**Hand-over after the customer visit: palletizing robot**

The customer builds end-of-line packing machinery and sells it through dealers. Their dealers keep losing jobs where cartons are still stacked by hand. They want a palletizing robot arm on its own pedestal, with a clamp gripper that takes a whole layer of cartons at once. They plan 400 a year. Build cost should stay near €45,000 complete, without the control cabinet.

What it has to do:

- Carry 240 kg at the tool flange, gripper included. A layer weighs up to 100 kg and measures 1200 × 1000 or 1200 × 800 mm. Cartons are about 250 mm high.
- Reach 2.8 m from its turning axis to the tool axis at conveyor height.
- Serve 150 mm high pallets on the floor, with centres 1.8 to 2.3 m away, from the first layer up. It must also carry a layer over a finished stack 2 m high.
- Leave no blind sector: a pallet may stand anywhere round it.
- Swing a quarter turn with full load at full reach in 2 s or less.
- Hold arm and load if the power fails.

Where it works:

- Dusty packing halls that get hosed down: IP65, 10 to 45 °C.
- The cabinet gives 400 V three-phase and 24 V. Air is 6 bar.
- The floors already have twelve M24 anchors, three on each side of a 1040 mm square, 350 mm apart. The floor plate may be 1.4 m square at most.
- Robot, pedestal and gripper together: 3.4 t at most.

Dealers also fit tools of their own, so the tool flange must follow ISO 9409-1-160-6-M10. Their fitters work on site with ordinary tools. They must be able to renew one worn cable without stripping the arm.

**Design reasoning**

**What the brief asks of each joint**

The worst case is the arm stretched level with 240 kg at the flange. The load alone puts 240 × 9.81 × 2.7 m = 6.4 kN m on the shoulder. With the arm's own weight I estimate 13 kN m there (A2), 5 kN m on the elbow (A3) and 0.9 kN m on the wrist (A5). The turning axis (A1) and the tool axis (A6) are vertical and see only acceleration.

**1. Reaching the first layer and clearing a 2 m stack**

- With cartons gripped at mid-height, the wrist axis must travel from 1.11 m to 3.06 m above the floor.
- The shoulder lies 500 mm out and 1,045 mm up. The links are 1,300 and 1,100 mm long, and the tool axis is 300 mm beyond the wrist.
- Standing on the floor, the arm fails. With the pallet 2.3 m out, the wrist must be 2.5 m from the shoulder, and the links give 2.4 m.
- A 900 mm pedestal puts the shoulder at 1,945 mm, near the middle of the travel. For pallets 1.8 to 2.3 m out, the link arm then rises 10 to 12° for the first layer and 72 to 94° over the stack, within its 5° to 140°.

**2. Keeping the layer level**

Parallel rods could hold the flange level without a motor. They would need two rods, a corner lever and their bearings along the side where the cables run. I give the wrist its own drive instead, and the controller keeps the flange level. The price is a 27 kg reducer and a 12 kg motor near the arm's end.

**3. Holding up 13 kN m**

- The A2 motor and reducer give 0.85 × 261 × 36 N m = 8.0 kN m for good. Without help, both would have to be 1.6 times as large.
- A coil spring would have to rise from 21.7 to 32 kN over 273 mm, which means 850 mm of total deflection. Such a spring is heavy, and its pull is hard to adjust on site.
- A hydropneumatic cylinder fits. Bore 70 less rod 50 leaves 1,885 mm². At 170 bar that pulls 32 kN on a 256 mm lever, or 8.2 kN m, and leaves the drive 4.8 kN m.
- Two accumulators hold the gas. I estimate 250 bar at 55 °C, against a 350 bar rupture disc. The cylinder then gives 12 kN m, while an arm with an empty gripper held low needs only about 5.9, so the drive must hold back 6.1 kN m. This is to be tested.

**4. Drives**

| Axis | Needed | Lasting | Brief peak |
|---|---|---|---|
| A1 | acceleration | 6.15 kN m | 17.1 kN m |
| A2 | 6.1 kN m | 8.0 | 20 |
| A3 | 5 | 7.6 | 19 |
| A5 | 0.9 | 1.86 | 5.0 |
| A6 | acceleration | 0.8 | 2.0 |

- For cost, one motor size drives A1 to A3 and another drives A5 and A6. A1 and A2 also share adapter and pinion.
- The reducers are bought cycloidal units whose main bearings carry the joints, so each link is bolted on one side only. Tilting on A1 is about 18 kN m at rest, to be confirmed against the supplier's bearing rating.
- The A2 brake holds 60 × 261 = 15.7 kN m, so the arm stands even if the counterbalance has lost its gas.

**5. Iron below, aluminium beyond the elbow**

- Base, column and link arm are ductile iron. In the link arm's slim part, about 182 × 308 mm with an 18 mm wall, 20 kN m gives some 16 MPa taken as a plain box. Stiffness decides, and aluminium of the same shape would bend 2.4 times as far.
- Forearm and wrist housing are A356-T6, because mass there loads every drive behind it. In iron they would weigh 2.6 times as much.

**6. More than a full turn, with a hard stop**

A fixed stop would cost A1 its own width. Here a dog under the column pushes a captive block along a curved T-slot, so the axis passes a full turn before the block meets a crash buffer. The working range is ±185°.

**7. Gripping a whole layer**

- Forks would have to slide 1,000 mm out from under the layer. A side clamp needs 250 mm.
- An 80 mm air cylinder closes the rubber pads from 1,028 to 778 mm, which covers both layer widths.
- It pulls with 2.45 kN. At an assumed friction of 0.6, two pads hold 2 × 2.45 × 0.6 = 2.9 kN, against 0.98 kN for 100 kg at rest and about 1.8 kN at full speed, reach and acceleration.
- A detented valve with a check valve keeps the jaw closed without power.
- The frame is sawn aluminium profile between plates, which needs no tooling and serves the cost aim.

**8. Cables that a dealer can renew**

- Every line in the arm runs in one length from end to end, so that it can be drawn out singly.
- Two conduits roll in a loop round the base, then two smaller ones pass through the hollow link arm and along the forearm.
- Air and signal for the gripper pass through a 60 mm bore in A6. A6 twists these two, so they unplug at both ends.

**Making, at 400 a year**

- *Five large castings:* resin-bonded sand, then milled. Patterns are affordable at this number. Walls need 1.5° of draft, and machined faces carry 4 mm of stock.
- *Pedestal:* plasma-cut plate, welded; the robot's seat is machined afterwards.
- *Pinions and centre gear:* turned, hobbed and hardened 16MnCr5.
- *Tool flange, piston, gland, pins:* turned.
- *Stop parts and rod eye:* sawn or milled S355.
- *Connector box, shelf, covers:* laser-cut sheet, bent where needed.
- *Gripper plates:* plasma-cut aluminium with milled edges.
- *Bought:* motors, reducers, bearings, seals, accumulators, buffers, rail guides, air cylinder, valve, plugs and cable clamps.

**Assembly and service**

1. Weld and machine the pedestal, then fit its locating pins.
2. Screw the A1 reducer into the column. Bolt the base on from below, with connector box, stop channel and cable loop in place.
3. Set both on the pedestal. Lower the A1 motor through the column's top opening, and lift it out the same way.
4. Fit the A2 reducer, the link arm with its counterbalance, and the A2 motor.
5. Fit the forearm, the A3 motor, the wrist and the A5 motor.
6. Lay and clamp the cables. Fit guard band, dog and end stops.
7. Bolt on the gripper, then its cylinder. Fill oil and gas, and zero the axes.

**Check against the brief**

- *240 kg at the flange:* the drive torques above suffice; the reducers' bearing ratings are to be confirmed, and the fatigue strength of forearm and wrist housing worked out before release.
- *100 kg layer:* the gripper is estimated at 125 kg, which leaves 115 kg. To be weighed.
- *Layer sizes:* met; 14 mm free on each side of the 1,000 mm layer.
- *Reach 2.8 m:* met, 3,195 mm at most and 3,150 mm over a conveyor 0.8 m high.
- *First layer from 1.8 to 2.3 m and lift over 2 m:* met by the link angles above; the forearm hangs at most 105° below level, of the 120° allowed.
- *No blind sector:* met, 370° in all.
- *Quarter turn in 2 s:* about 1.4 s, from 17.1 kN m on an estimated 5,100 kg m² and 105°/s; 1.8 s if the motor gives only the 60 N m of its top speed. To be tested.
- *Holding without power:* met for the arm by the brakes: 15.7 kN m against 13 on A2, 60 × 248 = 14.9 against 5 on A3, 15 × 156 = 2.3 against 0.9 on A5; the grip is to be tested.
- *IP65 and 10 to 45 °C:* to be tested.
- *400 V, 24 V and 6 bar:* met; motors take 400 V, brakes and valve 24 V, the air cylinder 6 bar.
- *Anchors and floor plate:* sizes met: twelve 26 mm holes on the anchors' pattern, plate 1,200 mm square of the 1,400 allowed. The anchors' load in a hard stop is to be worked out, and what they bear asked of the buyer.
- *3.4 t:* estimated at 2,970 kg, to be weighed.
- *Tool flange:* diameters (200, 160 and 100 mm), threads (six M10) and pin position met. The recess is 6 mm deep, to be checked against the standard. The pin hole stays open, because a pin pressed into it would keep out dealers' tools that bring their own. Our gripper's pin is therefore pressed into its head plate.
- *One cable renewed on site:* the layout allows it with every link in place; whether a 20 mm cable can be drawn round the A1 loop, and in what time, is to be tested.
- *Ordinary tools:* keys and spanners fit the screws, but zeroing needs a mastering gauge, the counterbalance a 115 bar oil pump and a new cable's contacts a crimping tool; all three must be supplied.
- *€45,000:* not costed; quotes are to be got before release. Shared motors, sand castings and sawn profiles serve it.

**Weak spots, accepted or still to be mended**

The model doesn't have the changes called for here yet: its stop post is not yet broadened, and it lacks the fence and the lifting frame's legs.

- The gripper uses over half the payload and cannot set single rows.
- Inner cartons hold only by friction on their neighbours. Test with real cartons. One that drops from over 2 m can hurt, so before its first run the arm needs a fence whose gate opens only once the arm has stopped and its layer is down. The fence's height and distance are to be worked out for each hall.
- Crash buffers work once. After a hard A1 crash, dog and block are renewed too.
- The link arm's stop post has little margin at the buffer's 125 kN. If it breaks, the arm runs on, so before release it must be made broader along the arm; how much is to be worked out.
- The robot's centre of gravity lies above its hoist rings, so the lifting frame must be held level on forks. In slings it can roll over, so before the first lift the frame must have rigid, braced legs bolted to the base; their size is to be worked out.
- The first forearm castings should be radiographed at the A5 bore.

design.py (build123d, millimetres) builds the pieces and their assembly, and ends with product, the parts list, where each made piece names the folder of its shop programs. Its other words: bodies: what moves as one, the first standing still; joins: how the copies of a body hold; joints: a tree, each at 0 in the pose drawn; stops: copies that meet at the end of a range; loops: pins that close a linkage; couples: gears, screws, belts and cables; followers: pushed along until they touch; cables: drawn only; order: each copy with the way it comes from, and how far; show: about six seconds of the product at work; stands: false if it is held, hung or bolted down; mounted: what a wall, door or bench holds; pushed: stays until it is moved on; yearly: how many are made in a year; spec: the ratings, loads, sizes and flows of such a product; drives: what moves each axis; tools: tool points with their payload. Part 1 of 5:

FILE: design.py
"""Five-axis palletizing robot on its pedestal, with a clamp gripper that takes a whole layer of cartons."""
import math
from bisect import bisect
from collections import namedtuple
from functools import cache
from itertools import accumulate

from build123d import *


# ---------------------------------------------------------------- axes and pose
# Each link lies along -X from its own axis. Y is the same in all links: motors on -Y, link arm and harness on +Y.
PEDESTAL_H = 900
A2_OUT, A2_UP = 500, 1045
LINK_L, FOREARM_L = 1300, 1100
WRIST_OUT, WRIST_DROP = 300, 280
BASE_TURN, LINK_RISE, FOREARM_RISE = 5, 84, -2
A1_RANGE, A6_RANGE = 185, 350
LINK_RANGE, ELBOW_RANGE, FOREARM_RANGE = (5, 140), (0, 155), (-120, 45)  # rise of the link arm, fold of the elbow, rise of the forearm over a level wrist

# ---------------------------------------------------------------- shop sizes
DRAFT = 1.5
SLOPE = math.tan(math.radians(DRAFT))
STOCK = 4  # on the machined faces of castings
LEAD_IN = 1
EDGE_BREAK = 0.3
PLAY = 0.06  # comes off each spigot
PITCH = {3: 0.5, 4: 0.7, 5: 0.8, 6: 1, 8: 1.25, 10: 1.5, 12: 1.75, 16: 2, 20: 2.5, 24: 3}
CLEAR = {3: 3.4, 4: 4.5, 5: 5.5, 6: 6.6, 8: 9, 10: 11, 12: 13.5, 16: 17.5, 20: 22, 24: 25}
HEAD = {3: 5.5, 4: 7, 5: 8.5, 6: 10, 8: 13, 10: 16, 12: 18, 16: 24, 20: 30}  # ISO 4762
SOCKET = {3: 2.5, 4: 3, 5: 4, 6: 5, 8: 6, 10: 8, 12: 10, 16: 14, 20: 17}
SPOT = {5: 10, 6: 11, 8: 15, 10: 18, 12: 20, 16: 26, 20: 33, 24: 50}
X, Y, Z = Vector(1, 0, 0), Vector(0, 1, 0), Vector(0, 0, 1)
ON_FLOOR = (Align.CENTER, Align.CENTER, Align.MIN)

# ---------------------------------------------------------------- drives
# Two-stage cycloidal reducers. z = 0 is the face on which the case is bolted; the case reaches back behind it, the output face lies out in front.
Ring = namedtuple("Ring", "pcd count size length")
Reducer = namedtuple("Reducer", "flange body carrier pilot back plate out wall planet_w case_ring out_ring module sun planet shift throw pin crank bore shaft kg pin_count rated")
R1 = Reducer(570, 470, 400, 200, 60, 40, 110, 22, 16, Ring(520, 16, 20, 70), Ring(340, 16, 20, 70), 2.5, 12, 60, 0.3, 3, 14, 36, 0, 48, 165, 40, 7000)
R2 = Reducer(440, 370, 315, 140, 78, 35, 105, 22, 16, Ring(405, 20, 16, 60), Ring(265, 16, 20, 65), 2.5, 12, 60, 0.3, 2.4, 12, 36, 0, 48, 120, 52, 8000)
R3 = Reducer(350, 296, 250, 110, 160, 30, 90, 22, 16, Ring(324, 20, 12, 55), Ring(210, 16, 16, 60), 2, 12, 57, 0.3, 2, 10, 28, 0, 48, 90, 52, 7600)
R5 = Reducer(270, 222, 196, 70, 57, 20, 65, 12, 10, Ring(248, 12, 10, 40), Ring(172, 12, 10, 50), 1.5, 15, 45, 0.3, 1.5, 7, 18, 0, 34, 27, 52, 2000)
R6 = Reducer(245, 200, 170, 100, 35, 48, 62, 12, 10, Ring(224, 12, 8, 55), Ring(130, 12, 10, 25), 1.5, 60, 24, 0, 1.2, 6, 15, 68, 96, 19, 40, 800)
DOWEL, DOWEL_L, DOWEL_SHANK, DOWEL_ROOM, PIN_FIT = 10, 24, 12, 14, 0.02  # room: depth of the hole that takes its head
# Servomotors with holding brake and resolver. z = 0 is the flange face (IEC 60072 FF215 and FF130).
Motor = namedtuple("Motor", "side corner flange body length cap pilot pcd screw shaft shaft_l key key_up end_screw bearing kg socket")
MAIN_MOTOR = Motor(190, 248, 18, 230, 320, 164, 180, 215, 12, 32, 58, 10, 3, 8, (35, 72, 17), 32, 40)
WRIST_MOTOR = Motor(120, 152, 12, 160, 225, 108, 110, 130, 8, 22, 45, 6, 2.5, 6, (25, 52, 15), 12, 23)
SOCKET_D, SOCKET_L, PLUG_L = 23, 20, {12: 45, 23: 60, 40: 85}  # round connectors M12 x 1, M23 x 1 and M40 x 1.5
SOCKET_PITCH = {12: 1, 23: 1, 40: 1.5}
ADAPTER_D, ADAPTER_T, ADAPTER_BORE, ADAPTER_PILOT, ADAPTER_RING = 250, 56, 90, 120, Ring(222, 8, 10, 60)
Pinion = namedtuple("Pinion", "motor sleeve sleeve_end length width module teeth shift screw_l")
MAIN_PINION = Pinion(MAIN_MOTOR, R2.shaft, 66, 102, 20, R2.module, R2.sun, R2.shift, 60)
ELBOW_PINION = Pinion(MAIN_MOTOR, R3.shaft, 66, 102, 20, R3.module, R3.sun, R3.shift, 60)
A5_PINION = Pinion(WRIST_MOTOR, R5.shaft, 52, 136, 14, R5.module, R5.sun, R5.shift, 100)
A6_PINION = Pinion(WRIST_MOTOR, R2.shaft, 49, 86, 23, 2, 18, 0, 55)  # its teeth, 40 across, pass the 48 seal without touching the lip
PINION_START, BACKLASH, KEY_RUN_OUT = 6, 0.15, 8
KEY_PLAY = 0.07  # keyways are D10, the sliding fit of DIN 6885
GEAR_TEETH, GEAR_Z, GEAR_W, GEAR_BORE = 92, -59, 20, 70
GEAR_BEARING = (80, 100, 10)  # 6816 C3
# The upper bearing is pressed onto the gear (m5) and then slides into the housing (H7); the gear slides into the reducer's own bearing (g5).
GEAR_JOURNAL, GEAR_SEAT, GEAR_PILOT = GEAR_BEARING[0] + 0.02, GEAR_BEARING[1], GEAR_BEARING[0] - 0.02
GEAR_BEARING_Z = -77
SLEEVE_BORE, SLEEVE_D, SLEEVE_SEAL = 60, 66, 85
SEAL_W, SEAL_RIM, LIP_SQUEEZE, SEAL_OVERSIZE = 8, 20, 0.4, 0.3  # DIN 3760
BONDED_SEAL, BONDED_T = {6: (6.7, 11), 8: (8.7, 14)}, 1
OIL_PLUG_D, FILLER_R = 10, 172  # M10 x 1; where the A1 filler stands on its reducer's back
GAUGE_REACH, GAUGE_RIB, GAUGE_PIN, GAUGE_LIFT, NOTCH = 36, 20, 3, 0.5, 2  # mastering: cartridge's seat over the carrier, its rib, its pin and how far that stands clear, depth of the V-notch
WRIST_WASHER = (10.5, 25, 4)  # DIN 7349, hardened: 48 kN of preload press the aluminium with 120 MPa
FLANGE_D, FLANGE_PCD, FLANGE_PILOT, FLANGE_RECESS = 200, 160, 100, 6  # ISO 9409-1-160-6-M10

# ---------------------------------------------------------------- pedestal and base
PEDESTAL_W, TOP_T, SEAT_STOCK, SIDE_T, SOLE_T, WELD_LAND = 1200, 36.1, 2, 15.88, 19.05, 14
SIDE_WINDOW, WINDOW_SILL = (780, 600, 60), 110  # a spanner reaches the anchors through it
MANHOLE, SOLE_WINDOW, ANCHOR_D, ANCHOR_SQUARE, ANCHOR_PITCH = 800, 620, 26, 1040, 350  # for the site's twelve M24 anchors
FOOT_D, FOOT_T, LEDGE_Z, LEDGE_TOP, TROUGH_Z = 1050, 42, 170, 200, 150
POCKET_R, POCKET_W, BOLT_R, BOLT_GAP = 452, 200, 482, 120
# Four M20 swivel hoist rings of 2 t, one in each pocket, take the slings of a lifting frame 1600 square; leaning out by 15 degrees, they clear the robot with its arm folded back.
# The robot's centre of gravity lies above the rings, so the frame is held level on a lift truck's forks and never hangs from one hook.
# In slings the robot can still roll over, so before the first lift the frame must have rigid, braced legs bolted to the base; they are not drawn yet.
# An M16 in the elbow's tip lifts the link arm alone.
HOIST_R, HOIST_THREAD, FOOT_PIN_R = 492, 20, 497
BAND_R, BAND_T, BAND_TOP, BAND_START = 438, 1.9, 580, 28
POST_ANGLES, POST_TOP, DECK_Z = (11, 26), 390, 172
CHANNEL_R, CHANNEL_ANGLE, CHANNEL_T = (385, 550), 27, 50.8
TRACK_R, TRACK_W, TRACK_H, TRACK_NECK, TRACK_FLOOR, TRACK_PLAY = 494.5, 44, 20, 28, 10, 0.5  # T-slot
END_STOP = (101.6, 50.8, 210)
STOP_ANGLE, STOP_H, STOP_W, STOP_T, STOP_SPAN, STOP_L = -13, 140, 56, 50.8, 6.4, 120
DOG, DOG_NOSE, DOG_R, DOG_POCKET = (50.8, 130, 58), (54, 50), 474, 12  # root: radial, along the travel, high; nose: wide, high; its pocket's depth above the A1 seat
CRASH_BUFFER, CRASH_POCKET = (40, 90, 10, 18), (50, 30)  # diameter, length, thread, stud; its pocket in the end stop
STOP_BACK = 65  # the faces of the A2 and A3 stop lugs lie so far behind their spokes
BOX_X, BOX_W, BOX_H, BOX_T, BOX_WALL_X = (445, 683), 320, 208, 4.76, 497

# ---------------------------------------------------------------- castings
# Rows: x, bottom, top, near side, far side, height of the widest line, fullness of the near top, the near bottom and the far side.
A1_SEAT, SKIRT_Z, SKIRT_R, RIM_FLAT = 590, 585, 445, 436
A2_SEAT, COLUMN_WALL = 130, 20
COLUMN_ROWS = [
    (-750, 1010, 1080, -90, 45, 1045, 3, 3, 4), (-742, 970, 1118, -175, 95, 1045, 4, 4, 5), (-715, 895, 1170, -222, 115, 1045, 5, 4.5, 6),
    (-660, 805, 1232, -248, 120, 1045, 5, 4.5, 7), (-590, 728, 1274, -270, 120, 1040, 5, 4, 7), (-500, 655, 1292, -296, 120, 1020, 4.6, 3.4, 7),
    (-400, 590, 1275, -326, 120, 970, 3.8, 2.8, 7), (-300, 525, 1232, -357, 122, 900, 3.1, 2.8, 7), (-150, 465, 1155, -398, 126, 770, 2.7, 3.4, 7),
    (0, 450, 1085, -414, 130, 720, 2.8, 4, 7), (150, 470, 1030, -396, 130, 770, 3.2, 3.2, 7), (290, 530, 1000, -340, 124, 850, 3.4, 2.5, 7),
    (390, 600, 992, -285, 118, 895, 3.4, 2, 6), (435, 750, 990, -258, 116, 908, 3.6, 2.4, 5), (490, 832, 988, -235, 116, 915, 4, 3.4, 5),
    (535, 855, 973, -205, 112, 915, 4, 4, 5), (556, 878, 950, -150, 96, 915, 3, 3, 4), (564, 893, 937, -50, 45, 915, 3, 3, 3)]
EYE, EYE_SIZE, EYE_LEAN = (-476, 1036), (214, 190), -35  # opening over the A2 motor
HATCH_X, HATCH_L, HATCH_NEAR, HATCH_FAR = 55, 235, 188, 108  # opening over the A1 motor
TAIL, TAIL_FACE, TAIL_PLUG = (490, 915), 185, (475, -200, 915)
CABLE_PORT, SLOT_W, SLOT_Y = (-190, 775), 80, 310
A2_STOP_R, A2_STOP_Y, A2_STOPS = 305, 153, ((-6, -1), (151, 1))
A2_LUG = ((130, 0), (339, 0), (339, 52), (130, 76))
A2_POST_FILLET = 25  # round the root of the link arm's stop post
A2_POST_PAD = (160, 285, 262, 4)  # the thick wall under that post, which runs into the hub: diameter, distance from A2, inner face, and the run of its flank for 1 of fall

LINK_PARTING, LINK_WALL = 290, 18
LINK_ROWS = [
    (-LINK_L, -185, 185, 196, 358, 0, 5, 5, 5), (-1130, -165, 175, 188, 360, 0, 4.5, 4.5, 4.5), (-920, -148, 160, 184, 366, 0, 4, 4, 3.6),
    (-620, -174, 174, 196, 388, 0, 4, 4, 3.4), (-350, -216, 196, 222, 408, 0, 4.5, 4.5, 3.8), (-170, -222, 216, 239, 412, 0, 5, 5, 4.5), (0, -220, 220, 241, 412, 0, 5, 5, 5)]
CRANK_R, CRANK_RISE = 260, 97  # where the counterbalance pulls
LINK_PORTS, LINK_PLUG, ARM_PLUG = (-345, -1015), (-915, 188, 0), (40, 48)
LINK_DRAIN, LINK_DRAIN_D, LINK_DRAIN_L = (-74, 322, 225), 10, 32  # in both edges, where the cavity is lowest at every rise
ELBOW_POST, ELBOW_POST_SPAN, ELBOW_POST_R, ELBOW_POST_PAD = 163, 11, (194, 280), (150, 220)  # its spoke, degrees each way, from and to; diameter and inner face of the thick wall under it
HOIST_EAR_R, HOIST_EAR_W = 208, 44
# On the cable side: four bosses and a pad for the user's hose holders, a flute that leads into the lower port, and two ribs for further A3 stops.
LINK_BOSSES, LINK_BOSS_D, LINK_TAB, LINK_TAB_SIZE = [(x, y, z) for x, y in ((-520, 404), (-620, 396)) for z in (-85, 85)], 28, (-855, 375, 0), (50, 130)
FLUTE_D, FLUTE_FLOOR = 200, ((LINK_PORTS[0], 398, 0), (-830, 372.5, 0))
ELBOW_RIBS, ELBOW_RIB_R, ELBOW_RIB_Y, ELBOW_RIB_PITCH = (45, -40), 196, 334, 22

FOREARM_PARTING, FOREARM_WALL = 60, 12
A3_SEAT, A3_MOTOR_Y, A5_SEAT = 100, -116, 20
FOREARM_ROWS = [
    (-FOREARM_L, -146, 146, 26, 150, 0, 5, 5, 3.5), (-940, -140, 148, 23, 146, 0, 4, 4, 3.5), (-750, -134, 152, -32, 134, 0, 3.4, 3.4, 3.5),
    (-480, -134, 168, -76, 116, 0, 3.2, 3.2, 4), (-260, -160, 196, -98, 100, 0, 3.2, 3.2, 4.5), (-110, -200, 212, -108, 96, 0, 3.2, 3.2, 5), (0, -212, 212, -110, 95, 0, 3.2, 3.2, 5)]
# Run on at full speed and load, A3 brings 3.5 kJ: 1.3 of the arm, 1.0 of the rotor and 1.2 of its fall into the buffer. That crushes by 55 mm at 65 kN, which is 14.3 kN m against the reducer's 19.
A3_STOP_R, A3_STOP_Y, A3_STOPS = 220, 146, ((145, -1), (-24, 1))
A3_LUG, A3_LUG_Y = ((70, 0), (252, 0), (214, 62), (70, 140)), 12
A3_LUG_PAD = (140, 30)  # diameter and depth of the thick wall under the lug on the flank
TOP_LUG, TOP_LUG_R, BELLY_EAR, BELLY_EAR_R, EAR_D, EAR_T = 94, 256, -62, 240, 44, 30
HARNESS_PADS, LOAD_PAD = ((-560, 136, 20), (-850, A3_STOP_Y + 24, 0)), (-365, 60, 218)
FOREARM_TABS, TAB_W, SADDLE_AT = [(x, y, z) for x, y in ((-470, 120), (-960, 152)) for z in (-55, 55)], 36, (-200, 25, 212)
FLANK_TAB, FLANK_TAB_SIZE, TIP_NOSE = (-340, 111, -10), (50, 80), (164, 15)  # nose: its reach from A5, and half its width
CREASE, CREASE_R = ((-120, -112, 15), (-380, -91, 15), (-650, -49, 15)), 12  # the crest of the rib on the motor side
TIP_DISH, TIP_DISH_Y, TIP_PLUG = 90, 138, (-1150, 144, -72)

WRIST_ROWS = [
    (-330, -186, -84, -110, 110, -135, 5, 5, 5), (-250, -190, -78, -126, 104, -132, 4.5, 4.5, 4), (-180, -186, -30, -130, 52, -100, 4, 4, 3),
    (-110, -168, 56, -128, 16, -55, 5, 4.5, 3), (-50, -142, 100, -124, 14, -20, 6, 5, 3), (20, -108, 108, -120, 10, 0, 6, 6, 3)]
WRIST_RIM_D, WRIST_RIM_Y, A5_MOTOR_Y = 236, -135, -75
RECESS_FLOOR, RECESS_FILLET = 3, 40  # round the A5 reducer: the floor below its seat, and the fillet that leads the neck's load into it
RIM_RIB, RIM_RIB_Y, HUB_HOLE = (120, 90, 136, 13), -95, (129, -86)  # rib: spoke, from, to, half its width; hole: angle and height
HUB_D, HUB_TOP, A6_SEAT, WRIST_PAD, HUB_BOSS = 260, -72, -195, (-290, 136, -134), (-382, 113, -134)

# ---------------------------------------------------------------- counterbalance; z runs from the rear pivot along the rod
BORE, BARREL_D, ROD_D, ROD_L = 70, 82.55, 50, 463  # the stroke of 273 takes 0.52 l out of 1.7 l of gas
CAP_Z, BARREL_Z, MANIFOLD_Z, MANIFOLD = 56, 84, 470, (290, 101.6, 70)
PISTON_L, PISTON_HUB, ROD_EYE_L, EYE_T, ROD_THREADS = 44, (60, 12, 50), 125, 36, (32, 28)  # hub: diameter, length, across its flats
FLASK_X, FLASK_D, FLASK_L, GALLERY_Z = 118, 136, 250, 30
GLAND_BORE, GLAND_D, GLAND_T, GLAND_RING = 74, 105, 14, Ring(90, 8, 8, 30)  # the piston and its seal pass the manifold's wider bore without touching
GUIDE_W, GUIDE_T, GUIDE_GROOVE, GUIDE_GAP = 9.7, 1.5, 9.9, 0.25  # guide rings, their grooves, and the gap that they keep between the metals
PIVOT_D, PIVOT_RACE, PIVOT_W, RACE_W, PIVOT_SPACER, PIVOT_DEPTH = 40, 62, 28, 22, 11, 52  # spherical plain bearing GE40

# ---------------------------------------------------------------- electrics
RDC_AT, RDC_BOX, RDC_FLOOR, RDC_WALL = (425, A2_SEAT, 730), (180, 150, 50), 10, 6
GASKET_T, LID_SPACER, LID_T, BOARD, STANDOFF = 3, (4.3, 6, 2), 4.76, (140, 110, 1.6), 25
M12_NECK, M12_NUT, M12_PLUG_L, M12_BACK = (16, 11), (16, 19, 3), 40, 18  # IEC 61076-2-101: neck M16 x 1.5 and its length; nut; plug; a socket on a cable, behind its panel
# Every line runs in one length from plug to plug; corrugated conduits guard it where it moves.
LINE_D = {"A1 motor": 20, "A2 motor": 20, "A3 motor": 20, "A5 motor": 11, "A6 motor": 11, **{f"A{k} resolver": 6 for k in (1, 2, 3, 5, 6)},
          "air": 10, "tool": 7, "data": 6, "gauge": 5, "link earth": 5, "base earth": 7, "main loop": 54.5, "wrist loop": 42.5, "motor conduit": 34.5, "signal conduit": 34.5}
# Lanes: where each conduit lies in its bundle, and each line in its conduit, across and away from the clamp's foot.
LOOP_LANES = {"main loop": ((24, 0), {"A1 motor": (6, 10.5), "A2 motor": (6, -10.5), "A3 motor": (-12, 0)}),
              "wrist loop": ((-29, 0), {"A5 motor": (6, 8), "A6 motor": (-6, 8), "air": (-11, -3), "tool": (-1, -3), "data": (13, -1), "gauge": (7, -10), "link earth": (-2, -13)})}
ARM_LANES = {"motor conduit": ((19, 0), {"A5 motor": (6, 0), "A6 motor": (-6, 0)}),
             "signal conduit": ((-19, 0), {"air": (-6, 5), "tool": (-6, -5), "A5 resolver": (5, 8), "A6 resolver": (8, 1)})}
ELBOW_LANES, SADDLE_LANES, EARTH_LANE = {"A3 motor": (0, -26), "A3 resolver": (22, -30)}, {"A3 motor": (5, 0), "A3 resolver": (-12, 0)}, (-11, -16)
Clamp = namedtuple("Clamp", "length width high screws screw sunk axis")  # sunk: depth of the heads' seats; axis: height of the bundle over the foot
LOOP_CLAMP, HARNESS_CLAMP, CONDUIT_CLAMP, SADDLE = Clamp(138, 50, 66, 120, 8, 0, 33), Clamp(124, 60, 66, 100, 8, 0, 42), Clamp(124, 60, 50, 100, 8, 8, 25), Clamp(60, 20, 28, 44, 6, 0, 14)
# The A1 loop is clamped on the base and under the column. It lies round the neck, rises in a bend whose crown rolls from 140 to 325 degrees, and comes back over a shelf that carries it across the stop channel.
LOOP_R, LOOP_START, LOOP_END, LOOP_FLOOR, LOOP_BEND, LOOP_BOSS_D, CONDUIT_SEAT = 364, 55, 105, (351, 180), (195, 35), 38, 30  # floor: radius and height of the lower run; bend: its start as drawn and its span
SHELF_R, SHELF_ANGLES, SHELF_T, SHELF_LIP, SHELF_SCREW_R = (300, 434), (-22, 92), 3.04, 22, 425
SPACER_ANGLES, SPACER_L, PILLAR_ANGLES, PILLAR_FLATS, PILLAR_STUD = (-8, 8), 30, (45, 85), 12.7, 20
BOARD_STANDOFF, SHELF_SPACER = (3, 5, 5.5, STANDOFF), (6, 10, 13, SPACER_L)  # thread, stud, across the flats, length
COVER_T, COVER_W, COVER_CLAMP_Z, COVER_GAP = 7.94, 150, 780, 4  # gap: over the band, which stands still
WRIST_CLAMP_AT, TOOL_SOCKET_AT, AIR_COUPLING_AT = (-200, -120), (-335, -30), (-375, -30)

# ---------------------------------------------------------------- gripper; z = 0 is the tool flange
HEAD_PLATE = (800, 360, 25.4)
BEAM, BEAM_L, BEAM_PORTS, CENTRE_Y, OUTER_Y, FIXED_JAW_Z = 80, 1355, 58, 140, 545, -550
CHEEK_W, CHEEK_Z, CHEEK_T, WINDOW_W, WINDOW_Z = 1220, (-605, -20), 12.7, 1060, (-500, -215)
RAIL_Z, RAIL_Y, RAIL_L, RAIL_PITCH, CARRIAGES, CARRIAGE_H = -160, 345, 520, 60, (395, 555), 40
JAW_Y, STROKE, PAD_T, BEAM_WASHER = 560, 250, 6, (8.4, 24, 2)  # the pads close from 1028 to 778: layers of 1200 x 1000 and 1200 x 800, with both jaws outside the pallet
JAW_SETTINGS = (200, 400, 600)  # the fixed jaw is moved in by so much for the layers of half and quarter pallets
PULL_Y, SHIM_T, BRACKET_T = 475, 0.91, 19.05


# ---------------------------------------------------------------- features
def polar(r, angle):
    return r * math.cos(math.radians(angle)), r * math.sin(math.radians(angle))


def circle_of(pcd, count, start=0):
    return [polar(pcd / 2, start + 360 * k / count) for k in range(count)]


def grid(dx, dy, x=0, y=0):
    return [(x + i * dx / 2, y + j * dy / 2) for i in ((-1, 1) if dx else (0,)) for j in ((-1, 1) if dy else (0,))]


def facing(origin, normal):
    """A work plane that looks along normal."""
    normal = Vector(normal)
    across = Y if abs(normal.X) > 0.999 else X
    return Plane(origin, across - normal * across.dot(normal), normal)


def level(z, way=1):
    return facing((0, 0, z), Z * way)


Holes = namedtuple("Holes", "kind plane spots d depth size thread pitch", defaults=(0, 0, 0))


def drilled(plane, spots, d, depth):
    return [Holes("drill", plane, spots, d, depth)]


def reamed(plane, spots, d, depth):
    return [Holes("ream", plane, spots, d, depth)]


def tapped(plane, spots, size, thread, through=False, pitch=None):
    pitch = pitch or PITCH[size]
    return [Holes("tap", plane, spots, round(size - pitch + 0.01, 1), thread + (0 if through else 3 * pitch), size, thread, pitch)]


def counterbored(plane, spots, size, depth, above):
    """Screw holes whose heads bear on the plane; the counterbore starts so far above it."""
    return [Holes("spot", plane.offset(above), spots, SPOT[size], above), Holes("drill", plane, spots, CLEAR[size], depth)]


def cut_holes(table):
    tools = []
    for h in table:
        steps = [(0, 0), (h.d / 2, 0), (h.d / 2, -h.depth), (0, -h.depth)]
        if h.kind == "tap":
            steps[1:3] = [(h.size / 2, 0), (h.size / 2, -h.thread)] + [(h.d / 2, -h.thread), (h.d / 2, -h.depth)] * (h.depth > h.thread)
        tool = turned(steps)
        tools += [tool.moved(h.plane.location * Pos(*spot)) for spot in h.spots]
    add(tools, mode=Mode.SUBTRACT)


def outline(corners):
    """A sketch through corners (u, v) or (u, v, radius)."""
    with BuildSketch() as sketch:
        points = [c[:2] for c in corners]
        clockwise = sum(a[0] * b[1] - a[1] * b[0] for a, b in zip(points, points[1:] + points[:1])) < 0
        Polygon(*points[::-1 if clockwise else 1], align=None)
        for u, v, radius in (c for c in corners if len(c) > 2):
            fillet(sketch.vertices().sort_by_distance((u, v, 0))[0], radius)
    return sketch.sketch


def turned(profile, plane=Plane.XY):
    """A profile of (radius, height), revolved about the plane's normal."""
    with BuildPart() as solid:
        revolve(Plane.XZ * outline(profile), Axis.Z)
    return solid.part.moved(plane.location)


def ring(bore, d, z0, z1, plane=Plane.XY):
    return turned([(bore / 2, z0), (d / 2, z0), (d / 2, z1), (bore / 2, z1)], plane)


def seat(d, depth, plane):
    """A bore with its lead-in."""
    return turned([(0, 0), (d / 2 + LEAD_IN, 0), (d / 2, -LEAD_IN), (d / 2, -depth), (0, -depth)], plane)


def block(x0, x1, y0, y1, z0, z1):
    return Solid.make_box(x1 - x0, y1 - y0, z1 - z0, Plane((x0, y0, z0)))


def boss(d, height, plane, stock=0):
    """A drafted boss whose top, without its stock, lies in the plane."""
    return turned([(0, stock), (d / 2 - 2 * SLOPE * stock, stock), (d / 2 + 2 * SLOPE * height, -height), (0, -height)], plane)


def lug(corners, plane, above, below):
    """An outline on the parting plane, drawn both ways with draft."""
    with BuildPart() as solid:
        for amount in (above, -below):
            extrude(plane * outline(corners), amount, taper=DRAFT)
    return solid.part


def sector(r0, r1, a0, a1):
    with BuildSketch() as sketch:
        with BuildLine():
            for r in (r0, r1):
                CenterArc((0, 0), r, a0, a1 - a0)
            for a in (a0, a1):
                Line(polar(r0, a), polar(r1, a))
        make_face()
    return sketch.sketch


def rectangle(x0, x1, y0, y1, radius):
    return [(x0, y0, radius), (x1, y0, radius), (x1, y1, radius), (x0, y1, radius)]


def tab(top, length, width, parting):
    """A low pad on the +Y side of a casting."""
    x, y, z = top
    return lug(rectangle(x - length / 2, x + length / 2, z - width / 2, z + width / 2, 8), side(parting), 5, y - parting)


Folded = namedtuple("Folded", "plane corners t radius length")


def folded(f):
    """Sheet bent square to the left at each of its outside corners."""
    points = [Vector(c) for c in f.corners]
    lefts = [Z.cross(b - a).normalized() * f.t for a, b in zip(points, points[1:])]
    inner = [p + a + b for p, a, b in zip(points, [Vector(), *lefts], [*lefts, Vector()])]
    sides = [[(p.X, p.Y, radius)[:3 if 0 < k < len(points) - 1 else 2] for k, p in enumerate(line)] for line, radius in ((points, f.radius + f.t), (inner, f.radius))]
    with BuildPart() as solid:
        extrude(f.plane * outline(sides[0] + sides[1][::-1]), f.length, dir=f.plane.z_dir)
    return solid.part


# ---------------------------------------------------------------- sculpted bodies
def section(parting, x, z0, z1, y0, y1, crest, n_top, n_bottom, n_far):
    """The outline across X: z0 to z1 at the parting, y0 to y1 at the height crest. n: 2 an ellipse, 6 nearly square."""
    edges, count = [], 16
    for wide, powers in ((y0 - parting, (n_top, n_bottom)), (y1 - parting, (n_far, n_far))):
        fine = []
        for k in range(401):
            t = k * math.pi / 400
            power, high = (powers[0], z1 - crest) if k <= 200 else (powers[1], z0 - crest)
            c, s = abs(math.cos(t)), abs(math.sin(t)) if 0 < k < 400 else 0
            r = (c ** power + s ** power) ** (-1 / power)
            lean = math.copysign(min(2 * SLOPE * abs(wide), 0.5 * abs(high)), high)
            fine.append(Vector(x, parting + wide * r * s, crest + (high - lean * r * s) * r * c))
        run = [0, *accumulate((b - a).length for a, b in zip(fine, fine[1:]))]
        spots = [(bisect(run, s := run[-1] * k / count) - 1, s) for k in range(1, count)]
        points = [fine[0], *(fine[i] + (fine[i + 1] - fine[i]) * ((s - run[i]) / (run[i + 1] - run[i])) for i, s in spots), fine[-1]]
        ways = [Vector(0, way * wide, -2 * SLOPE * abs(wide)).normalized() * (run[-1] / count) for way in (1, -1)]
        edges.append(Edge.make_spline(points, ways, parameters=list(range(count + 1)), scale=False))
    return Wire(edges)


def barrel_end(row, depth):
    """Rows that close a body round a joint's axis, from the tip to the row itself."""
    x, z0, z1, y0, y1, crest, *powers = row
    return [(x + depth * math.sqrt(1 - f * f), crest + (z0 - crest) * f, crest + (z1 - crest) * f, y0, y1, crest, *powers, 1 - (1 - f) ** 4)
            for f in (0.12, 0.2, 0.3, 0.4, 0.5, 0.6, 0.7, 0.8, 0.87, 0.93, 0.97, 0.99)]


def even(rows, count=36):
    """Rows at even steps, on curves that pass through the given ones and never overshoot them."""
    steps = [math.hypot(b[0] - a[0], max(abs(v - u) for u, v in zip(a[1:5], b[1:5]))) for a, b in zip(rows, rows[1:])]
    rates = [[(v - u) / h for u, v in zip(a, b)] for a, b, h in zip(rows, rows[1:], steps)]
    slopes = [rates[0], *([2 * p * q / (p + q) if p * q > 0 else 0 for p, q in zip(a, b)] for a, b in zip(rates, rates[1:])), rates[-1]]
    out = []
    for i in range(count):
        s, k = i * sum(steps) / (count - 1), 0
        while k < len(steps) - 1 and s > steps[k]:
            s, k = s - steps[k], k + 1
        t, h = s / steps[k], steps[k]
        out.append([(1 + 2 * t) * (1 - t) ** 2 * a + t * (1 - t) ** 2 * h * p + t * t * (3 - 2 * t) * b + t * t * (t - 1) * h * q
                    for a, b, p, q in zip(rows[k], rows[k + 1], slopes[k], slopes[k + 1])])
    return out


def panelled(solid, around, along):
    """The same loft with its two long faces laid out in smooth panels, which a metre of casting needs to be faceted truly."""
    def poles(a, b, c, d):
        return [a, (b * 18 - a * 5 - c * 9 + d * 2) / 6, (c * 18 - d * 5 - b * 9 + a * 2) / 6, d]

    panels = []
    for face in solid.faces().filter_by(GeomType.BSPLINE):
        net = [[face.position_at(i / (3 * around), j / (3 * along)) for j in range(3 * along + 1)] for i in range(3 * around + 1)]
        for i, j in ((i, j) for i in range(around) for j in range(along)):
            lines = [poles(*line[3 * j:3 * j + 4]) for line in net[3 * i:3 * i + 4]]
            panels.append(Face.make_bezier_surface([poles(*across) for across in zip(*lines)]))
    edges = Shell(panels).edges()
    ends = [Face(Wire([e for e in edges if abs((e @ 0.5).X - x) < 0.001])) for x in (end.center().X for end in solid.faces().filter_by(GeomType.PLANE))]
    return Solid(Shell(panels + ends))


def body(rows, parting, start=0, end=0, panels=()):
    """A smooth solid through rows (x, z0, z1, y0, y1, crest, n top, n bottom, n far side); start, end: radius of a barrel that closes it."""
    def closed(row, depth):
        return [(*r[:3], *(parting + (y - parting) * r[-1] for y in r[3:5]), *r[5:-1]) for r in barrel_end(row, depth)] if depth else []
    solid = Solid.make_loft([section(parting, *row) for row in even(closed(rows[0], -start) + list(rows) + closed(rows[-1], end)[::-1])])
    return panelled(solid, *panels) if panels else solid


def inside(rows, wall):
    """The rows of the room within a wall of that thickness."""
    def slope(k, i):
        a, b = rows[max(k - 1, 0)], rows[min(k + 1, len(rows) - 1)]
        return (b[i] - a[i]) / (b[0] - a[0])
    return [(r[0], *(r[i] + wall * math.hypot(1, slope(k, i)) * (1 if i % 2 else -1) for i in range(1, 5)), *r[5:]) for k, r in enumerate(rows)]


def side(y):
    """The plane of a side view: across is X, up is Z."""
    return facing((0, y, 0), -Y)


def spoke(centre, rise, along, across=0):
    """(x, z) on a spoke that rises from the forward direction."""
    c, s = polar(1, rise)
    return centre[0] - c * along + s * across, centre[1] + s * along + c * across


def at_y(spot, y):
    return Vector(spot[0], y, spot[1])


# ---------------------------------------------------------------- standard parts
@cache
def make_cap_screw(size, length):
    with BuildPart() as part:
        r = HEAD[size] / 2
        add(turned([(0, -length), (size / 2 - 0.5, -length), (size / 2, 0.5 - length), (size / 2, 0), (r, 0), (r, 0.9 * size), (r - 0.1 * size, size), (0, size)]))
        with BuildSketch(level(size)):
            RegularPolygon(SOCKET[size] / 2, 6, major_radius=False)
        extrude(amount=-0.55 * size, mode=Mode.SUBTRACT)
    return part.part


@cache
def make_hex_head(size, length, flats, height):
    with BuildPart() as part:
        with BuildSketch():
            RegularPolygon(flats / 2, 6, major_radius=False)
        extrude(amount=height)
        add(ring(0, size, -length, 0))
    return part.part


@cache
def make_nut(size, flats, height):
    with BuildPart() as part:
        with BuildSketch():
            RegularPolygon(flats / 2, 6, major_radius=False)
            Circle(size / 2, mode=Mode.SUBTRACT)
        extrude(amount=height)
    return part.part


@cache
def make_ring(bore, d, width):
    with BuildPart() as part:
        add(ring(bore, d, 0, width))
    return part.part


def make_sealing_washer(size):
    return make_ring(*BONDED_SEAL[size], BONDED_T)


@cache
def make_lock_nut():
    with BuildPart() as part:
        add(make_nut(8, 13, 6.8))
        add(turned([(4, 6.8), (6.1, 6.8), (5.2, 9.2), (4, 9.2)]))
    return part.part


@cache
def make_dowel(d, length):
    with BuildPart() as part:
        Cylinder(d / 2, length, align=ON_FLOOR)
        chamfer(part.edges().filter_by(GeomType.CIRCLE), d / 10)
    return part.part


@cache
def make_flat_sided_pin(d, length, shank):
    """Its ground shank is pressed into a reamed hole (H7). The two lands of its head (g6) lie on Y: they clock a piece, and give way along X, toward its pilot or round pin"""
    r = d / 2
    with BuildPart() as part:
        add(make_dowel(d + PIN_FIT, length))
        with BuildSketch(level(shank)):
            Circle(r + 3)
            add(outline([(r - 1, 0), (0, r + 2), (1 - r, 0), (0, -r - 2)]), mode=Mode.SUBTRACT)
        extrude(amount=length, mode=Mode.SUBTRACT)
        add(ring(d - PIN_FIT, 2 * d, shank, length), mode=Mode.SUBTRACT)
    return part.part


@cache
def make_o_ring(bore, cord):
    with BuildPart() as part:
        Torus((bore + cord) / 2, cord / 2)
    return part.part


@cache
def make_lip_seal(shaft, d):
    with BuildPart() as part:
        r0, r1 = shaft / 2 - LIP_SQUEEZE, (d + SEAL_OVERSIZE) / 2
        add(turned([(r0, 0), (r1, 0), (r1, SEAL_W), (r1 - 1.5, SEAL_W), (r1 - 1.5, 2), (r0 + 1.5, 2), (r0 + 1.5, SEAL_W - 2), (r0, SEAL_W - 2)]))
    return part.part


# ---------------------------------------------------------------- gears
def gear(module, teeth, shift=0):
    """Involute teeth, 20 degrees; one tooth lies on +X."""
    pitch, pressure = module * teeth / 2, math.radians(20)
    base, tip, root = pitch * math.cos(pressure), pitch + module * (1 + shift), pitch - module * (1.25 - shift)
    thick = module * (math.pi / 2 + 2 * shift * math.tan(pressure)) - BACKLASH

    def half(r):
        a = math.acos(min(base / r, 1))
        return math.degrees(thick / (2 * pitch) + math.tan(pressure) - pressure - math.tan(a) + a)

    start = max(base, root)
    radii = [start + (tip - start) * f for f in (0, 0.12, 0.35, 0.65, 1)]
    edges, step = [], 360 / teeth
    with BuildSketch() as sketch:
        with BuildLine():
            for a in (k * step for k in range(teeth)):
                edges += [Edge.make_spline([Vector(polar(r, a + hand * half(r))) for r in radii]) for hand in (-1, 1)]
                edges += [Edge.make_line(polar(root, a + hand * half(root)), polar(start, a + hand * half(start))) for hand in (-1, 1) if start > root]
                edges.append(Edge.make_three_point_arc(polar(tip, a - half(tip)), polar(tip, a), polar(tip, a + half(tip))))
                edges.append(Edge.make_three_point_arc(polar(root, a + half(root)), polar(root, a + step / 2), polar(root, a + step - half(root))))
            add(edges)
        make_face()
    return sketch.sketch


def meshing(teeth, mate_teeth, mate_turn, toward=0):
    """The turn of a gear whose mate, turned by mate_turn, lies in the direction toward."""
    return toward + (mate_teeth * (toward + 180 - mate_turn) - 180) / teeth


def root_d(module, teeth, shift=0):
    return module * (teeth - 2.5 + 2 * shift)


def tip_d(module, teeth, shift=0):
    return module * (teeth + 2 + 2 * shift)


def keyway_r(m):
    return m.shaft / 2 + m.key_up + 0.3


def keyway_w(m):
    return m.key + KEY_PLAY


def run_out_d(m):
    return 2 * keyway_r(m) + 1


def make_pinion(p):
    """Input pinion, keyed to the motor shaft (DIN 6885) and drawn onto its end by one screw; the keyway runs out into a groove at the bottom of the bore."""
    m, neck = p.motor, root_d(p.module, p.teeth, p.shift) - 0.5
    with BuildPart() as part:
        r, bore = p.sleeve / 2, m.shaft / 2
        add(turned([(bore + 0.5, PINION_START), (r, PINION_START), (r, p.sleeve_end - 3), (r - 1, p.sleeve_end), (neck / 2, p.sleeve_end), (neck / 2, p.length),
                    (0, p.length), (0, m.shaft_l), (bore, m.shaft_l), (bore, PINION_START + 0.5)]))
        extrude(level(p.length) * gear(p.module, p.teeth, p.shift), -p.width)
        add(ring(0, CLEAR[m.end_screw], 0, p.length), mode=Mode.SUBTRACT)
        add(ring(0, m.shaft / 2, 0, p.length - 7 * CLEAR[m.end_screw]), mode=Mode.SUBTRACT)
        add([block(0, keyway_r(m), -keyway_w(m) / 2, keyway_w(m) / 2, 0, m.shaft_l - KEY_RUN_OUT), ring(0, run_out_d(m), m.shaft_l - KEY_RUN_OUT, m.shaft_l)], mode=Mode.SUBTRACT)
    return part.part


def make_main_pinion():
    return make_pinion(MAIN_PINION)


def make_elbow_pinion():
    return make_pinion(ELBOW_PINION)


def make_a5_pinion():
    return make_pinion(A5_PINION)


def make_a6_pinion():
    return make_pinion(A6_PINION)


# ---------------------------------------------------------------- reducers
Stack = namedtuple("Stack", "planets rear discs disc_w front nose cranks pins race")


def stack(r):
    """Where planets, rear carrier plate, discs and front carrier plate begin; radii of the cranks and pins; outside of the main bearings."""
    planets = r.wall + 6 - r.back
    rear = planets + r.planet_w + 3
    width = round((r.out - rear) / 6)
    discs = rear + width + 1
    return Stack(planets, rear, discs, width, discs + 2 * width + 2, r.out - 6, r.module * (r.sun + r.planet) / 2, r.carrier / 2 + 2, (r.body + r.carrier) // 2 + 4)


def spots(bolts, start=None):
    return circle_of(bolts.pcd, bolts.count, 180 / bolts.count if start is None else start)


def dowel_spot(r):
    return [(r.out_ring.pcd / 2 if r.bore else r.pilot / 2 + 14, 0)]


def case_grip(r):
    return min(r.plate, 40)


def radial(radius, angle, z):
    way = Vector(polar(1, angle))
    return facing(way * radius + Z * z, way)


def seal_room(r):
    """The middle of the oil room between the front main bearing and the output seal."""
    s = stack(r)
    return (s.front + s.disc_w + s.nose - SEAL_W) / 2


def oil_ports(r):
    """(seat, bore, depth) of the filler at the top of the oil room, which also vents it, and of the drain at its bottom; A3 and A5 are filled with the forearm level."""
    s = stack(r)

    def in_nose(angle):
        return radial(r.body / 2 - 1, angle, seal_room(r)), OIL_PLUG_D - 1, (r.body - s.race) / 2

    def between_pins(angle, z):
        return radial(r.flange / 2 - 1, angle + 180 / r.pin_count, z), 5, r.flange / 2 - s.pins

    if r is R1:
        return [(facing((*polar(FILLER_R, 22.5), 1 - r.back), -Z), OIL_PLUG_D - 1, r.wall), in_nose(90)]
    if r is R6:  # filled through the wrist housing
        return [between_pins(90, s.front - 2.5)]
    return [between_pins(angle, r.plate / 2) for angle in (90, 270)] if r is R5 else [in_nose(270), in_nose(90)]


# Where the cartridge stands on the case, and how far the carrier is turned against the case in the mastering pose: link arm upright, forearm and wrist level.
MASTERING = {R1: (0, 0), R2: (180, 90), R3: (0, 90), R5: (0, 0), R6: (0, 0)}


def gauge_plane(r):
    return radial(r.carrier / 2 + GAUGE_REACH, MASTERING[r][0], seal_room(r))


def case_holes(r):
    holes = drilled(level(r.plate), spots(r.case_ring), CLEAR[r.case_ring.size], r.plate)
    if r.plate > case_grip(r):
        holes += drilled(level(r.plate), spots(r.case_ring), SPOT[r.case_ring.size], r.plate - case_grip(r))
    for plane, bore, depth in (*oil_ports(r), (gauge_plane(r), GAUGE_PIN + PLAY, GAUGE_REACH)):
        holes += drilled(plane.offset(2), [(0, 0)], 18, 2) + tapped(plane, [(0, 0)], OIL_PLUG_D, 11, pitch=1) + drilled(plane, [(0, 0)], bore, depth)
    return holes + (tapped(level(-r.back, -1), spots(ADAPTER_RING), ADAPTER_RING.size, 17) if r in (R1, R2) else [])


def carrier_holes(r):
    return tapped(level(r.out), spots(r.out_ring), r.out_ring.size, 2 * r.out_ring.size) + reamed(level(r.out), dowel_spot(r), DOWEL, DOWEL_ROOM)


def make_reducer_case(r):
    s, body_r = stack(r), (r.body - PLAY) / 2
    room = s.cranks + tip_d(r.module, r.planet) / 2 + 2
    inlet = 0 if r is R5 else r.shaft / 2 if r.bore else (r.shaft + SEAL_RIM) / 2
    shoulder = (3 * s.race + r.carrier) / 8  # bears on the outer rings only
    with BuildPart() as part:
        add(turned([(inlet, -r.back), (body_r - 2, -r.back), (body_r, 2 - r.back), (body_r, 0), (r.flange / 2, 0), (r.flange / 2, r.plate), (body_r, r.plate), (body_r, s.nose),
                    (s.race / 2, s.nose), (s.race / 2, s.front), (shoulder, s.front), (s.pins, s.front - 3), (s.pins, s.discs + 2), (shoulder, s.discs - 1), (s.race / 2, s.discs - 1),
                    (s.race / 2, s.rear), (shoulder, s.rear), (max(room, s.pins), s.rear - 3), (max(room, s.pins), r.wall - r.back), (inlet, r.wall - r.back)]))
        add(Rot(0, 0, MASTERING[r][0]) * block(body_r - 2, r.carrier / 2 + GAUGE_REACH, -GAUGE_RIB / 2, GAUGE_RIB / 2, r.plate, s.nose))
        if r in (R1, R2):
            add(ring(2 * inlet, ADAPTER_PILOT - PLAY, -r.back - 4, -r.back))
        if r is R5:
            add(ring(0, 16, r.wall - r.back - 4, 0), mode=Mode.SUBTRACT)
        if r.bore:
            add(ring(r.body - 4.6, r.body, -12, -8), mode=Mode.SUBTRACT)  # O-ring groove
        cut_holes(case_holes(r))
        with BuildSketch(level(s.discs)):
            with PolarLocations(s.pins, r.pin_count):
                Circle(r.pin / 2)
        extrude(amount=2 * s.disc_w + 1)
    return part.part


def eccentric_d(r):
    return r.crank + 2 * r.throw + 6


def make_reducer_carrier(r):
    s = stack(r)
    with BuildPart() as part:
        add(ring(r.bore or 40, r.carrier - PLAY, s.rear, s.discs - 1))
        add(turned([(0, s.front), ((r.carrier - PLAY) / 2, s.front), ((r.carrier - PLAY) / 2, r.out), ((r.pilot - PLAY) / 2, r.out), ((r.pilot - PLAY) / 2, r.out + 4), (r.pilot / 2 - 1, r.out + 5), (0, r.out + 5)]))
        with BuildSketch(level(s.rear)):
            with PolarLocations(s.cranks, 3, 60):
                Circle(r.crank / 2 + 2)
        extrude(amount=s.front - s.rear)
        cut_holes(drilled(level(s.rear, -1), circle_of(2 * s.cranks, 3), r.crank, s.front + 8 - s.rear) + carrier_holes(r))
        gauge, turn = MASTERING[r]
        notch = outline([(r.carrier / 2 - NOTCH, 0), (r.carrier / 2, -NOTCH), (r.carrier / 2, NOTCH)])
        extrude(level(seal_room(r)) * Rot(0, 0, gauge - turn) * notch, NOTCH, both=True, mode=Mode.SUBTRACT)
        if r.bore:
            add([ring(0, r.bore, s.rear, r.out + 5), ring(0, GEAR_BEARING[1], s.rear, s.rear + GEAR_BEARING[2]), ring(0, GEAR_BEARING[0] + 12, s.rear, s.rear + GEAR_BEARING[2] + 0.5)], mode=Mode.SUBTRACT)
        if r is R5:
            add([ring(0, r.shaft + 4, s.rear, r.out), ring(0, r.shaft + SEAL_RIM, r.out - SEAL_W, r.out + 5)], mode=Mode.SUBTRACT)
    return part.part


@cache
def make_reducer_crank(r):
    """Planet gear on its shaft, with two opposite eccentrics."""
    s = stack(r)
    with BuildPart() as part:
        add(ring(0, r.crank - PLAY, s.planets + r.planet_w, s.front + 7.9))
        add(ring(0, r.crank + 6, s.planets + r.planet_w, s.rear - 0.1))
        for k, hand in enumerate((1, -1)):
            add(ring(0, eccentric_d(r) - PLAY, 0, s.disc_w, facing((hand * r.throw, 0, s.discs + k * (s.disc_w + 1)), Z)))
        extrude(level(s.planets) * gear(r.module, r.planet, -r.shift), r.planet_w)
    return part.part


@cache
def make_reducer_disc(r):
    """Cycloidal disc with one lobe fewer than the pins."""
    s = stack(r)

    def flank(t):
        pin = Vector(polar(s.pins, t)) - Vector(polar(r.throw, r.pin_count * t))
        normal = (Vector(polar(s.pins, t)) - Vector(polar(r.pin_count * r.throw, r.pin_count * t))).normalized()
        return pin - normal * (r.pin / 2 + 0.15)

    with BuildPart() as part:
        with BuildSketch():
            with BuildLine():
                add([Edge.make_spline([flank(360 * (k + i / 16) / (r.pin_count - 1)) for i in range(17)]) for k in range(r.pin_count - 1)])
            make_face()
            Circle((r.bore or r.crank + 10) / 2 + r.throw + 1, mode=Mode.SUBTRACT)
            with PolarLocations(s.cranks, 6):
                Circle(eccentric_d(r) / 2, mode=Mode.SUBTRACT)
        extrude(amount=s.disc_w)
    return part.part

@cache
def make_main_bearing(r):
    s = stack(r)
    with BuildPart() as part:
        add(ring(r.carrier, s.race, 0, s.disc_w))
        cut_holes(drilled(level(s.disc_w), circle_of((r.carrier + s.race) / 2, 24), (s.race - r.carrier) // 4, s.disc_w))
    return part.part


def make_zeroing_cartridge():
    """The mastering gauge pushes the sprung, sealed pin onto the carrier; at the axis' zero it drops into the notch."""
    tip = GAUGE_LIFT - GAUGE_REACH
    with BuildPart() as part:
        add(make_hex_head(OIL_PLUG_D, 9, 14, 6))
        add(turned([(0, 6), (6, 6), (6, 24, 1), (0, 24)]))
        add(turned([(0, tip), (GAUGE_PIN / 2, tip + NOTCH), (GAUGE_PIN / 2, 0), (0, 0)]))
    return part.part


# ---------------------------------------------------------------- motors
def motor_spots(m):
    return circle_of(m.pcd, 4, 45)


def socket_planes(m):
    """The mouths of the power socket and of the resolver socket, both on +X."""
    return facing((m.side / 2 + SOCKET_L, 0, 28 - m.body), X), facing((m.cap / 2 + SOCKET_L, 0, 34 - m.length), X)


def socket_sizes(m):
    return m.socket, SOCKET_D


def winding(m):
    """Outside, bore, and both ends of the stator."""
    return round(0.8 * m.side), round(0.5 * m.side), m.bearing[2] + 8 - m.body, -m.bearing[2] - 10


def bearing_seats(m):
    return -4 - m.bearing[2], 4 - m.body


@cache
def make_motor_frame(m):
    d, _, z0, z1 = winding(m)
    bore, race, width = m.bearing
    with BuildPart() as part:
        with BuildSketch():
            Rectangle(m.side, m.side)
            Circle(m.corner / 2, mode=Mode.INTERSECT)
        extrude(amount=-m.body)
        with BuildSketch(level(-m.flange)):
            with PolarLocations(m.pcd / 2 + m.screw, 4, 45):
                Circle(2.1 * m.screw)
        extrude(amount=-m.body, mode=Mode.SUBTRACT)
        with BuildSketch(level(z0), level(z1)):  # seams of the end shields
            Rectangle(m.side + 2, m.side + 2)
            Rectangle(m.side - 3, m.side - 3, mode=Mode.SUBTRACT)
        extrude(amount=2, mode=Mode.SUBTRACT)
        add(turned([(0, -m.body), (m.cap / 2, -m.body), (m.cap / 2, 8 - m.length, 8), (m.cap / 4, 8 - m.length), (m.cap / 4, -m.length, 3), (0, -m.length)]))
        add(turned([(0, 0), ((m.pilot - PLAY) / 2, 0), ((m.pilot - PLAY) / 2, 3), (m.pilot / 2 - 0.5, 3.5), (0, 3.5)]))
        add([ring(0, size, -SOCKET_L - 3, 0, plane) for size, plane in zip(socket_sizes(m), socket_planes(m))])
        add(turned([(0, 4), (bore / 2 + 1, 4), (bore / 2 + 1, -4), (race / 2, -4), (race / 2, -4 - width), (d / 2, -4 - width), (d / 2, z0 - 4), (race / 2, z0 - 4), (race / 2, 4 - m.body),
                    (bore / 2 + 1, 4 - m.body), (bore / 2 + 1, -m.body), (m.cap / 2 - 8, -m.body), (m.cap / 2 - 8, 30 - m.length), (26, 30 - m.length), (26, 12 - m.length), (0, 12 - m.length)]), mode=Mode.SUBTRACT)
        cut_holes(drilled(level(0), motor_spots(m), CLEAR[m.screw], m.flange))
    return part.part


def make_motor_stator(m):
    d, bore, z0, z1 = winding(m)
    with BuildPart() as part:
        add(ring(bore, d, z0, z1))
    return part.part


def rotor_holes(m):
    return tapped(level(m.shaft_l), [(0, 0)], m.end_screw, 19)


@cache
def make_motor_rotor(m):
    _, bore, z0, z1 = winding(m)
    journal, width, shaft = (m.bearing[0] - PLAY) / 2, m.bearing[2], (m.shaft - 0.02) / 2
    with BuildPart() as part:
        add(turned([(0, m.shaft_l), (shaft - 1, m.shaft_l), (shaft, m.shaft_l - 1), (shaft, 0), (journal, 0), (journal, -4.1 - width), (journal + 4, -4.1 - width), (journal + 4, z1), (bore / 2 - 1, z1),
                    (bore / 2 - 1, z0), (journal + 4, z0), (journal + 4, z0 - 3.9), (journal, z0 - 3.9), (journal, 14 - m.length), (0, 14 - m.length)]))
        add(ring(0, m.cap - 40, -m.body - 16, -m.body - 10))  # brake disc
        add(block(0, m.shaft / 2 + m.key_up, 0.02 - m.key / 2, m.key / 2 - 0.02, 10, m.shaft_l - 10))
        cut_holes(rotor_holes(m))
    return part.part


def make_motor_brake(m):
    with BuildPart() as part:
        add(ring(m.bearing[0] + 4, m.cap - 16, 32 - m.length, -m.body))
        add(ring(0, m.cap - 36, -m.body - 16.3, -m.body - 9.7), mode=Mode.SUBTRACT)
    return part.part


def make_motor_resolver(m):
    with BuildPart() as part:
        add(ring(m.bearing[0] + 1, 52, 12 - m.length, 28 - m.length))
    return part.part


@cache
def make_plug(size):
    r, length = size / 2, PLUG_L[size]
    with BuildPart() as part:
        add(turned([(r, -10), (r + 2.5, -10), (r + 2.5, 12), (r + 1, 14), (r + 1, length - 14), (r - 1.5, length), (0, length), (0, 0), (r, 0)]))
    return part.part


# ---------------------------------------------------------------- between motors, reducers and tool
ADAPTER_HOLES = counterbored(level(-11, 1), spots(ADAPTER_RING), ADAPTER_RING.size, ADAPTER_T - 11, 11) + tapped(level(0), motor_spots(MAIN_MOTOR), MAIN_MOTOR.screw, 26)


def make_motor_adapter():
    """Carries the A1 or A2 motor on the back of its reducer"""
    with BuildPart() as part:
        add(ring(ADAPTER_BORE, ADAPTER_D, -ADAPTER_T, 0))
        chamfer(part.edges().filter_by(GeomType.CIRCLE).group_by(SortBy.RADIUS)[-1], LEAD_IN)
        add([seat(MAIN_MOTOR.pilot, 5, level(0)), seat(ADAPTER_PILOT, 5, level(-ADAPTER_T, -1))], mode=Mode.SUBTRACT)
        cut_holes(ADAPTER_HOLES)
    return part.part


SUN_Z, SUN_W = stack(R6).planets - 1, R6.planet_w + 3
GEAR_HUB = 86
GEAR_END = stack(R6).rear + GEAR_BEARING[2]


def make_centre_gear():
    """Hollow double gear of A6: the motor's pinion drives the wheel, the small gear drives the planets"""
    journal, pilot = GEAR_JOURNAL / 2, GEAR_PILOT / 2
    with BuildPart() as part:
        add(turned([(GEAR_BORE / 2, GEAR_BEARING_Z), (journal - 0.5, GEAR_BEARING_Z), (journal, GEAR_BEARING_Z + 0.5), (journal, GEAR_Z),
                    (pilot, GEAR_Z), (pilot, GEAR_END - 0.5), (pilot - 0.5, GEAR_END), (GEAR_BORE / 2, GEAR_END)]))
        add(ring(GEAR_BORE, GEAR_HUB, GEAR_BEARING_Z + GEAR_BEARING[2], stack(R6).rear))
        extrude(level(GEAR_Z) * gear(A6_PINION.module, GEAR_TEETH), GEAR_W)
        extrude(level(SUN_Z) * gear(R6.module, R6.sun), SUN_W)
        add(ring(0, GEAR_BORE, GEAR_BEARING_Z, GEAR_END), mode=Mode.SUBTRACT)
    return part.part


BALL_CIRCLE = 89


def ball_track(play=0):
    """The room of the balls, which hold both rings together."""
    return ring(GEAR_BEARING[0], BALL_CIRCLE + 4 + play, 3 - play / 2, GEAR_BEARING[2] - 3 + play / 2)


def make_gear_bearing_inner_ring():
    with BuildPart() as part:
        add([ring(GEAR_BEARING[0], BALL_CIRCLE, 0, GEAR_BEARING[2]), ball_track()])
    return part.part


def make_gear_bearing_outer_ring():
    with BuildPart() as part:
        add(ring(BALL_CIRCLE + PLAY, GEAR_BEARING[1], 0, GEAR_BEARING[2]))
        add(ball_track(PLAY), mode=Mode.SUBTRACT)
    return part.part


FLANGE_T = WRIST_DROP + A6_SEAT - R6.out
FLANGE_SPOTS, FLANGE_DOWEL = circle_of(FLANGE_PCD, 6, 30), [(-FLANGE_PCD / 2, 0)]
FLANGE_HOLES = (counterbored(level(11, -1), spots(R6.out_ring), R6.out_ring.size, FLANGE_T - 11, 11) + tapped(level(0, -1), FLANGE_SPOTS, 10, FLANGE_T, through=True)
                + reamed(level(0, -1), FLANGE_DOWEL, DOWEL, DOWEL_ROOM) + reamed(level(0, -1), dowel_spot(R6), DOWEL, FLANGE_T))
COLLAR_D, COLLAR_T = 80, 3
COLLAR_FLOOR = FLANGE_T - 5.1 - COLLAR_T


def make_tool_flange():
    """z = 0 is the ISO 9409-1 face; it traps the collar of the cable sleeve under the A6 output."""
    with BuildPart() as part:
        add(ring(SLEEVE_BORE, FLANGE_D, 0, FLANGE_T))
        chamfer(part.edges().filter_by(GeomType.CIRCLE).group_by(SortBy.RADIUS)[-1], LEAD_IN)
        add([seat(FLANGE_PILOT, FLANGE_RECESS, level(0, -1)), seat(R6.pilot, 6, level(FLANGE_T)), ring(0, COLLAR_D, COLLAR_FLOOR, FLANGE_T)], mode=Mode.SUBTRACT)
        cut_holes(FLANGE_HOLES)
    return part.part


SLEEVE_L, SLEEVE_LAND, SLEEVE_GROOVE = 198, (R6.bore - 0.1, 17), (64.8, 8, 10.65)


def make_cable_sleeve():
    """Keeps the oil of A6 out of the cable way; its O-ring turns it with the output"""
    land, land_end = SLEEVE_LAND
    with BuildPart() as part:
        r0, r1, collar = SLEEVE_BORE / 2, SLEEVE_D / 2, (COLLAR_D - PLAY) / 2
        add(turned([(r0, 0), (collar, 0), (collar, COLLAR_T), (land / 2, COLLAR_T), (land / 2, land_end), (r1, land_end + 3), (r1, SLEEVE_L - 2), (r1 - 1, SLEEVE_L), (r0, SLEEVE_L)]))
        add(ring(SLEEVE_GROOVE[0], COLLAR_D, *SLEEVE_GROOVE[1:]), mode=Mode.SUBTRACT)
    return part.part


# ---------------------------------------------------------------- base
CENTRE = [(0, 0)]
CLAMP_HOLE = 6.6  # holds a casting on the machine's table, then drains it
POCKETS = (45, 135, 225, 315)
FOOT_BOLTS = [tuple(Vector(BOLT_R, t).rotate(Axis.Z, a))[:2] for a in POCKETS for t in (-BOLT_GAP / 2, BOLT_GAP / 2)]
FOOT_PINS, FOOT_PIN_D, FOOT_GRIP = circle_of(2 * FOOT_PIN_R, 2, 90), 20, 40
HOIST_SPOTS = [polar(HOIST_R, a) for a in POCKETS]
BASE_TOP, BASE_GRIP, BASE_CLAMPS = A1_SEAT - R1.out, 40, circle_of(740, 4, 45)
BAND_SPAN = 180 - BAND_START
BAND_SCREWS, BAND_SCREW_Z = [8 + k * (BAND_SPAN - 16) / 4 for k in range(5)], 185
CHANNEL_SCREWS = [polar(408, a) for a in (-22, -15, 15, 22)]
BOX_SCREWS = grid(0, 200, 475)
BASE_EARTH = facing((424, 0, LEDGE_TOP - 2), Z)  # a bare spot face; the bare foot earths the pedestal


def loop_plane(angle, z, way):
    """The seat of a clamp of the A1 loop; x looks at the axis."""
    return Plane((*polar(LOOP_R, angle), z), polar(-1, angle), Z * way)


def band_plane(angle, r):
    return facing((*polar(r, angle), BAND_SCREW_Z), polar(1, angle))


BASE_LOOP_PLANE, COLUMN_LOOP_PLANE, LOOP_SCREWS = loop_plane(LOOP_START, LEDGE_TOP, 1), loop_plane(LOOP_END, SKIRT_Z, -1), grid(LOOP_CLAMP.screws, 0)
PILLAR_SPOTS, SPACER_SPOTS = ([polar(SHELF_SCREW_R, a) for a in angles] for angles in (PILLAR_ANGLES, SPACER_ANGLES))
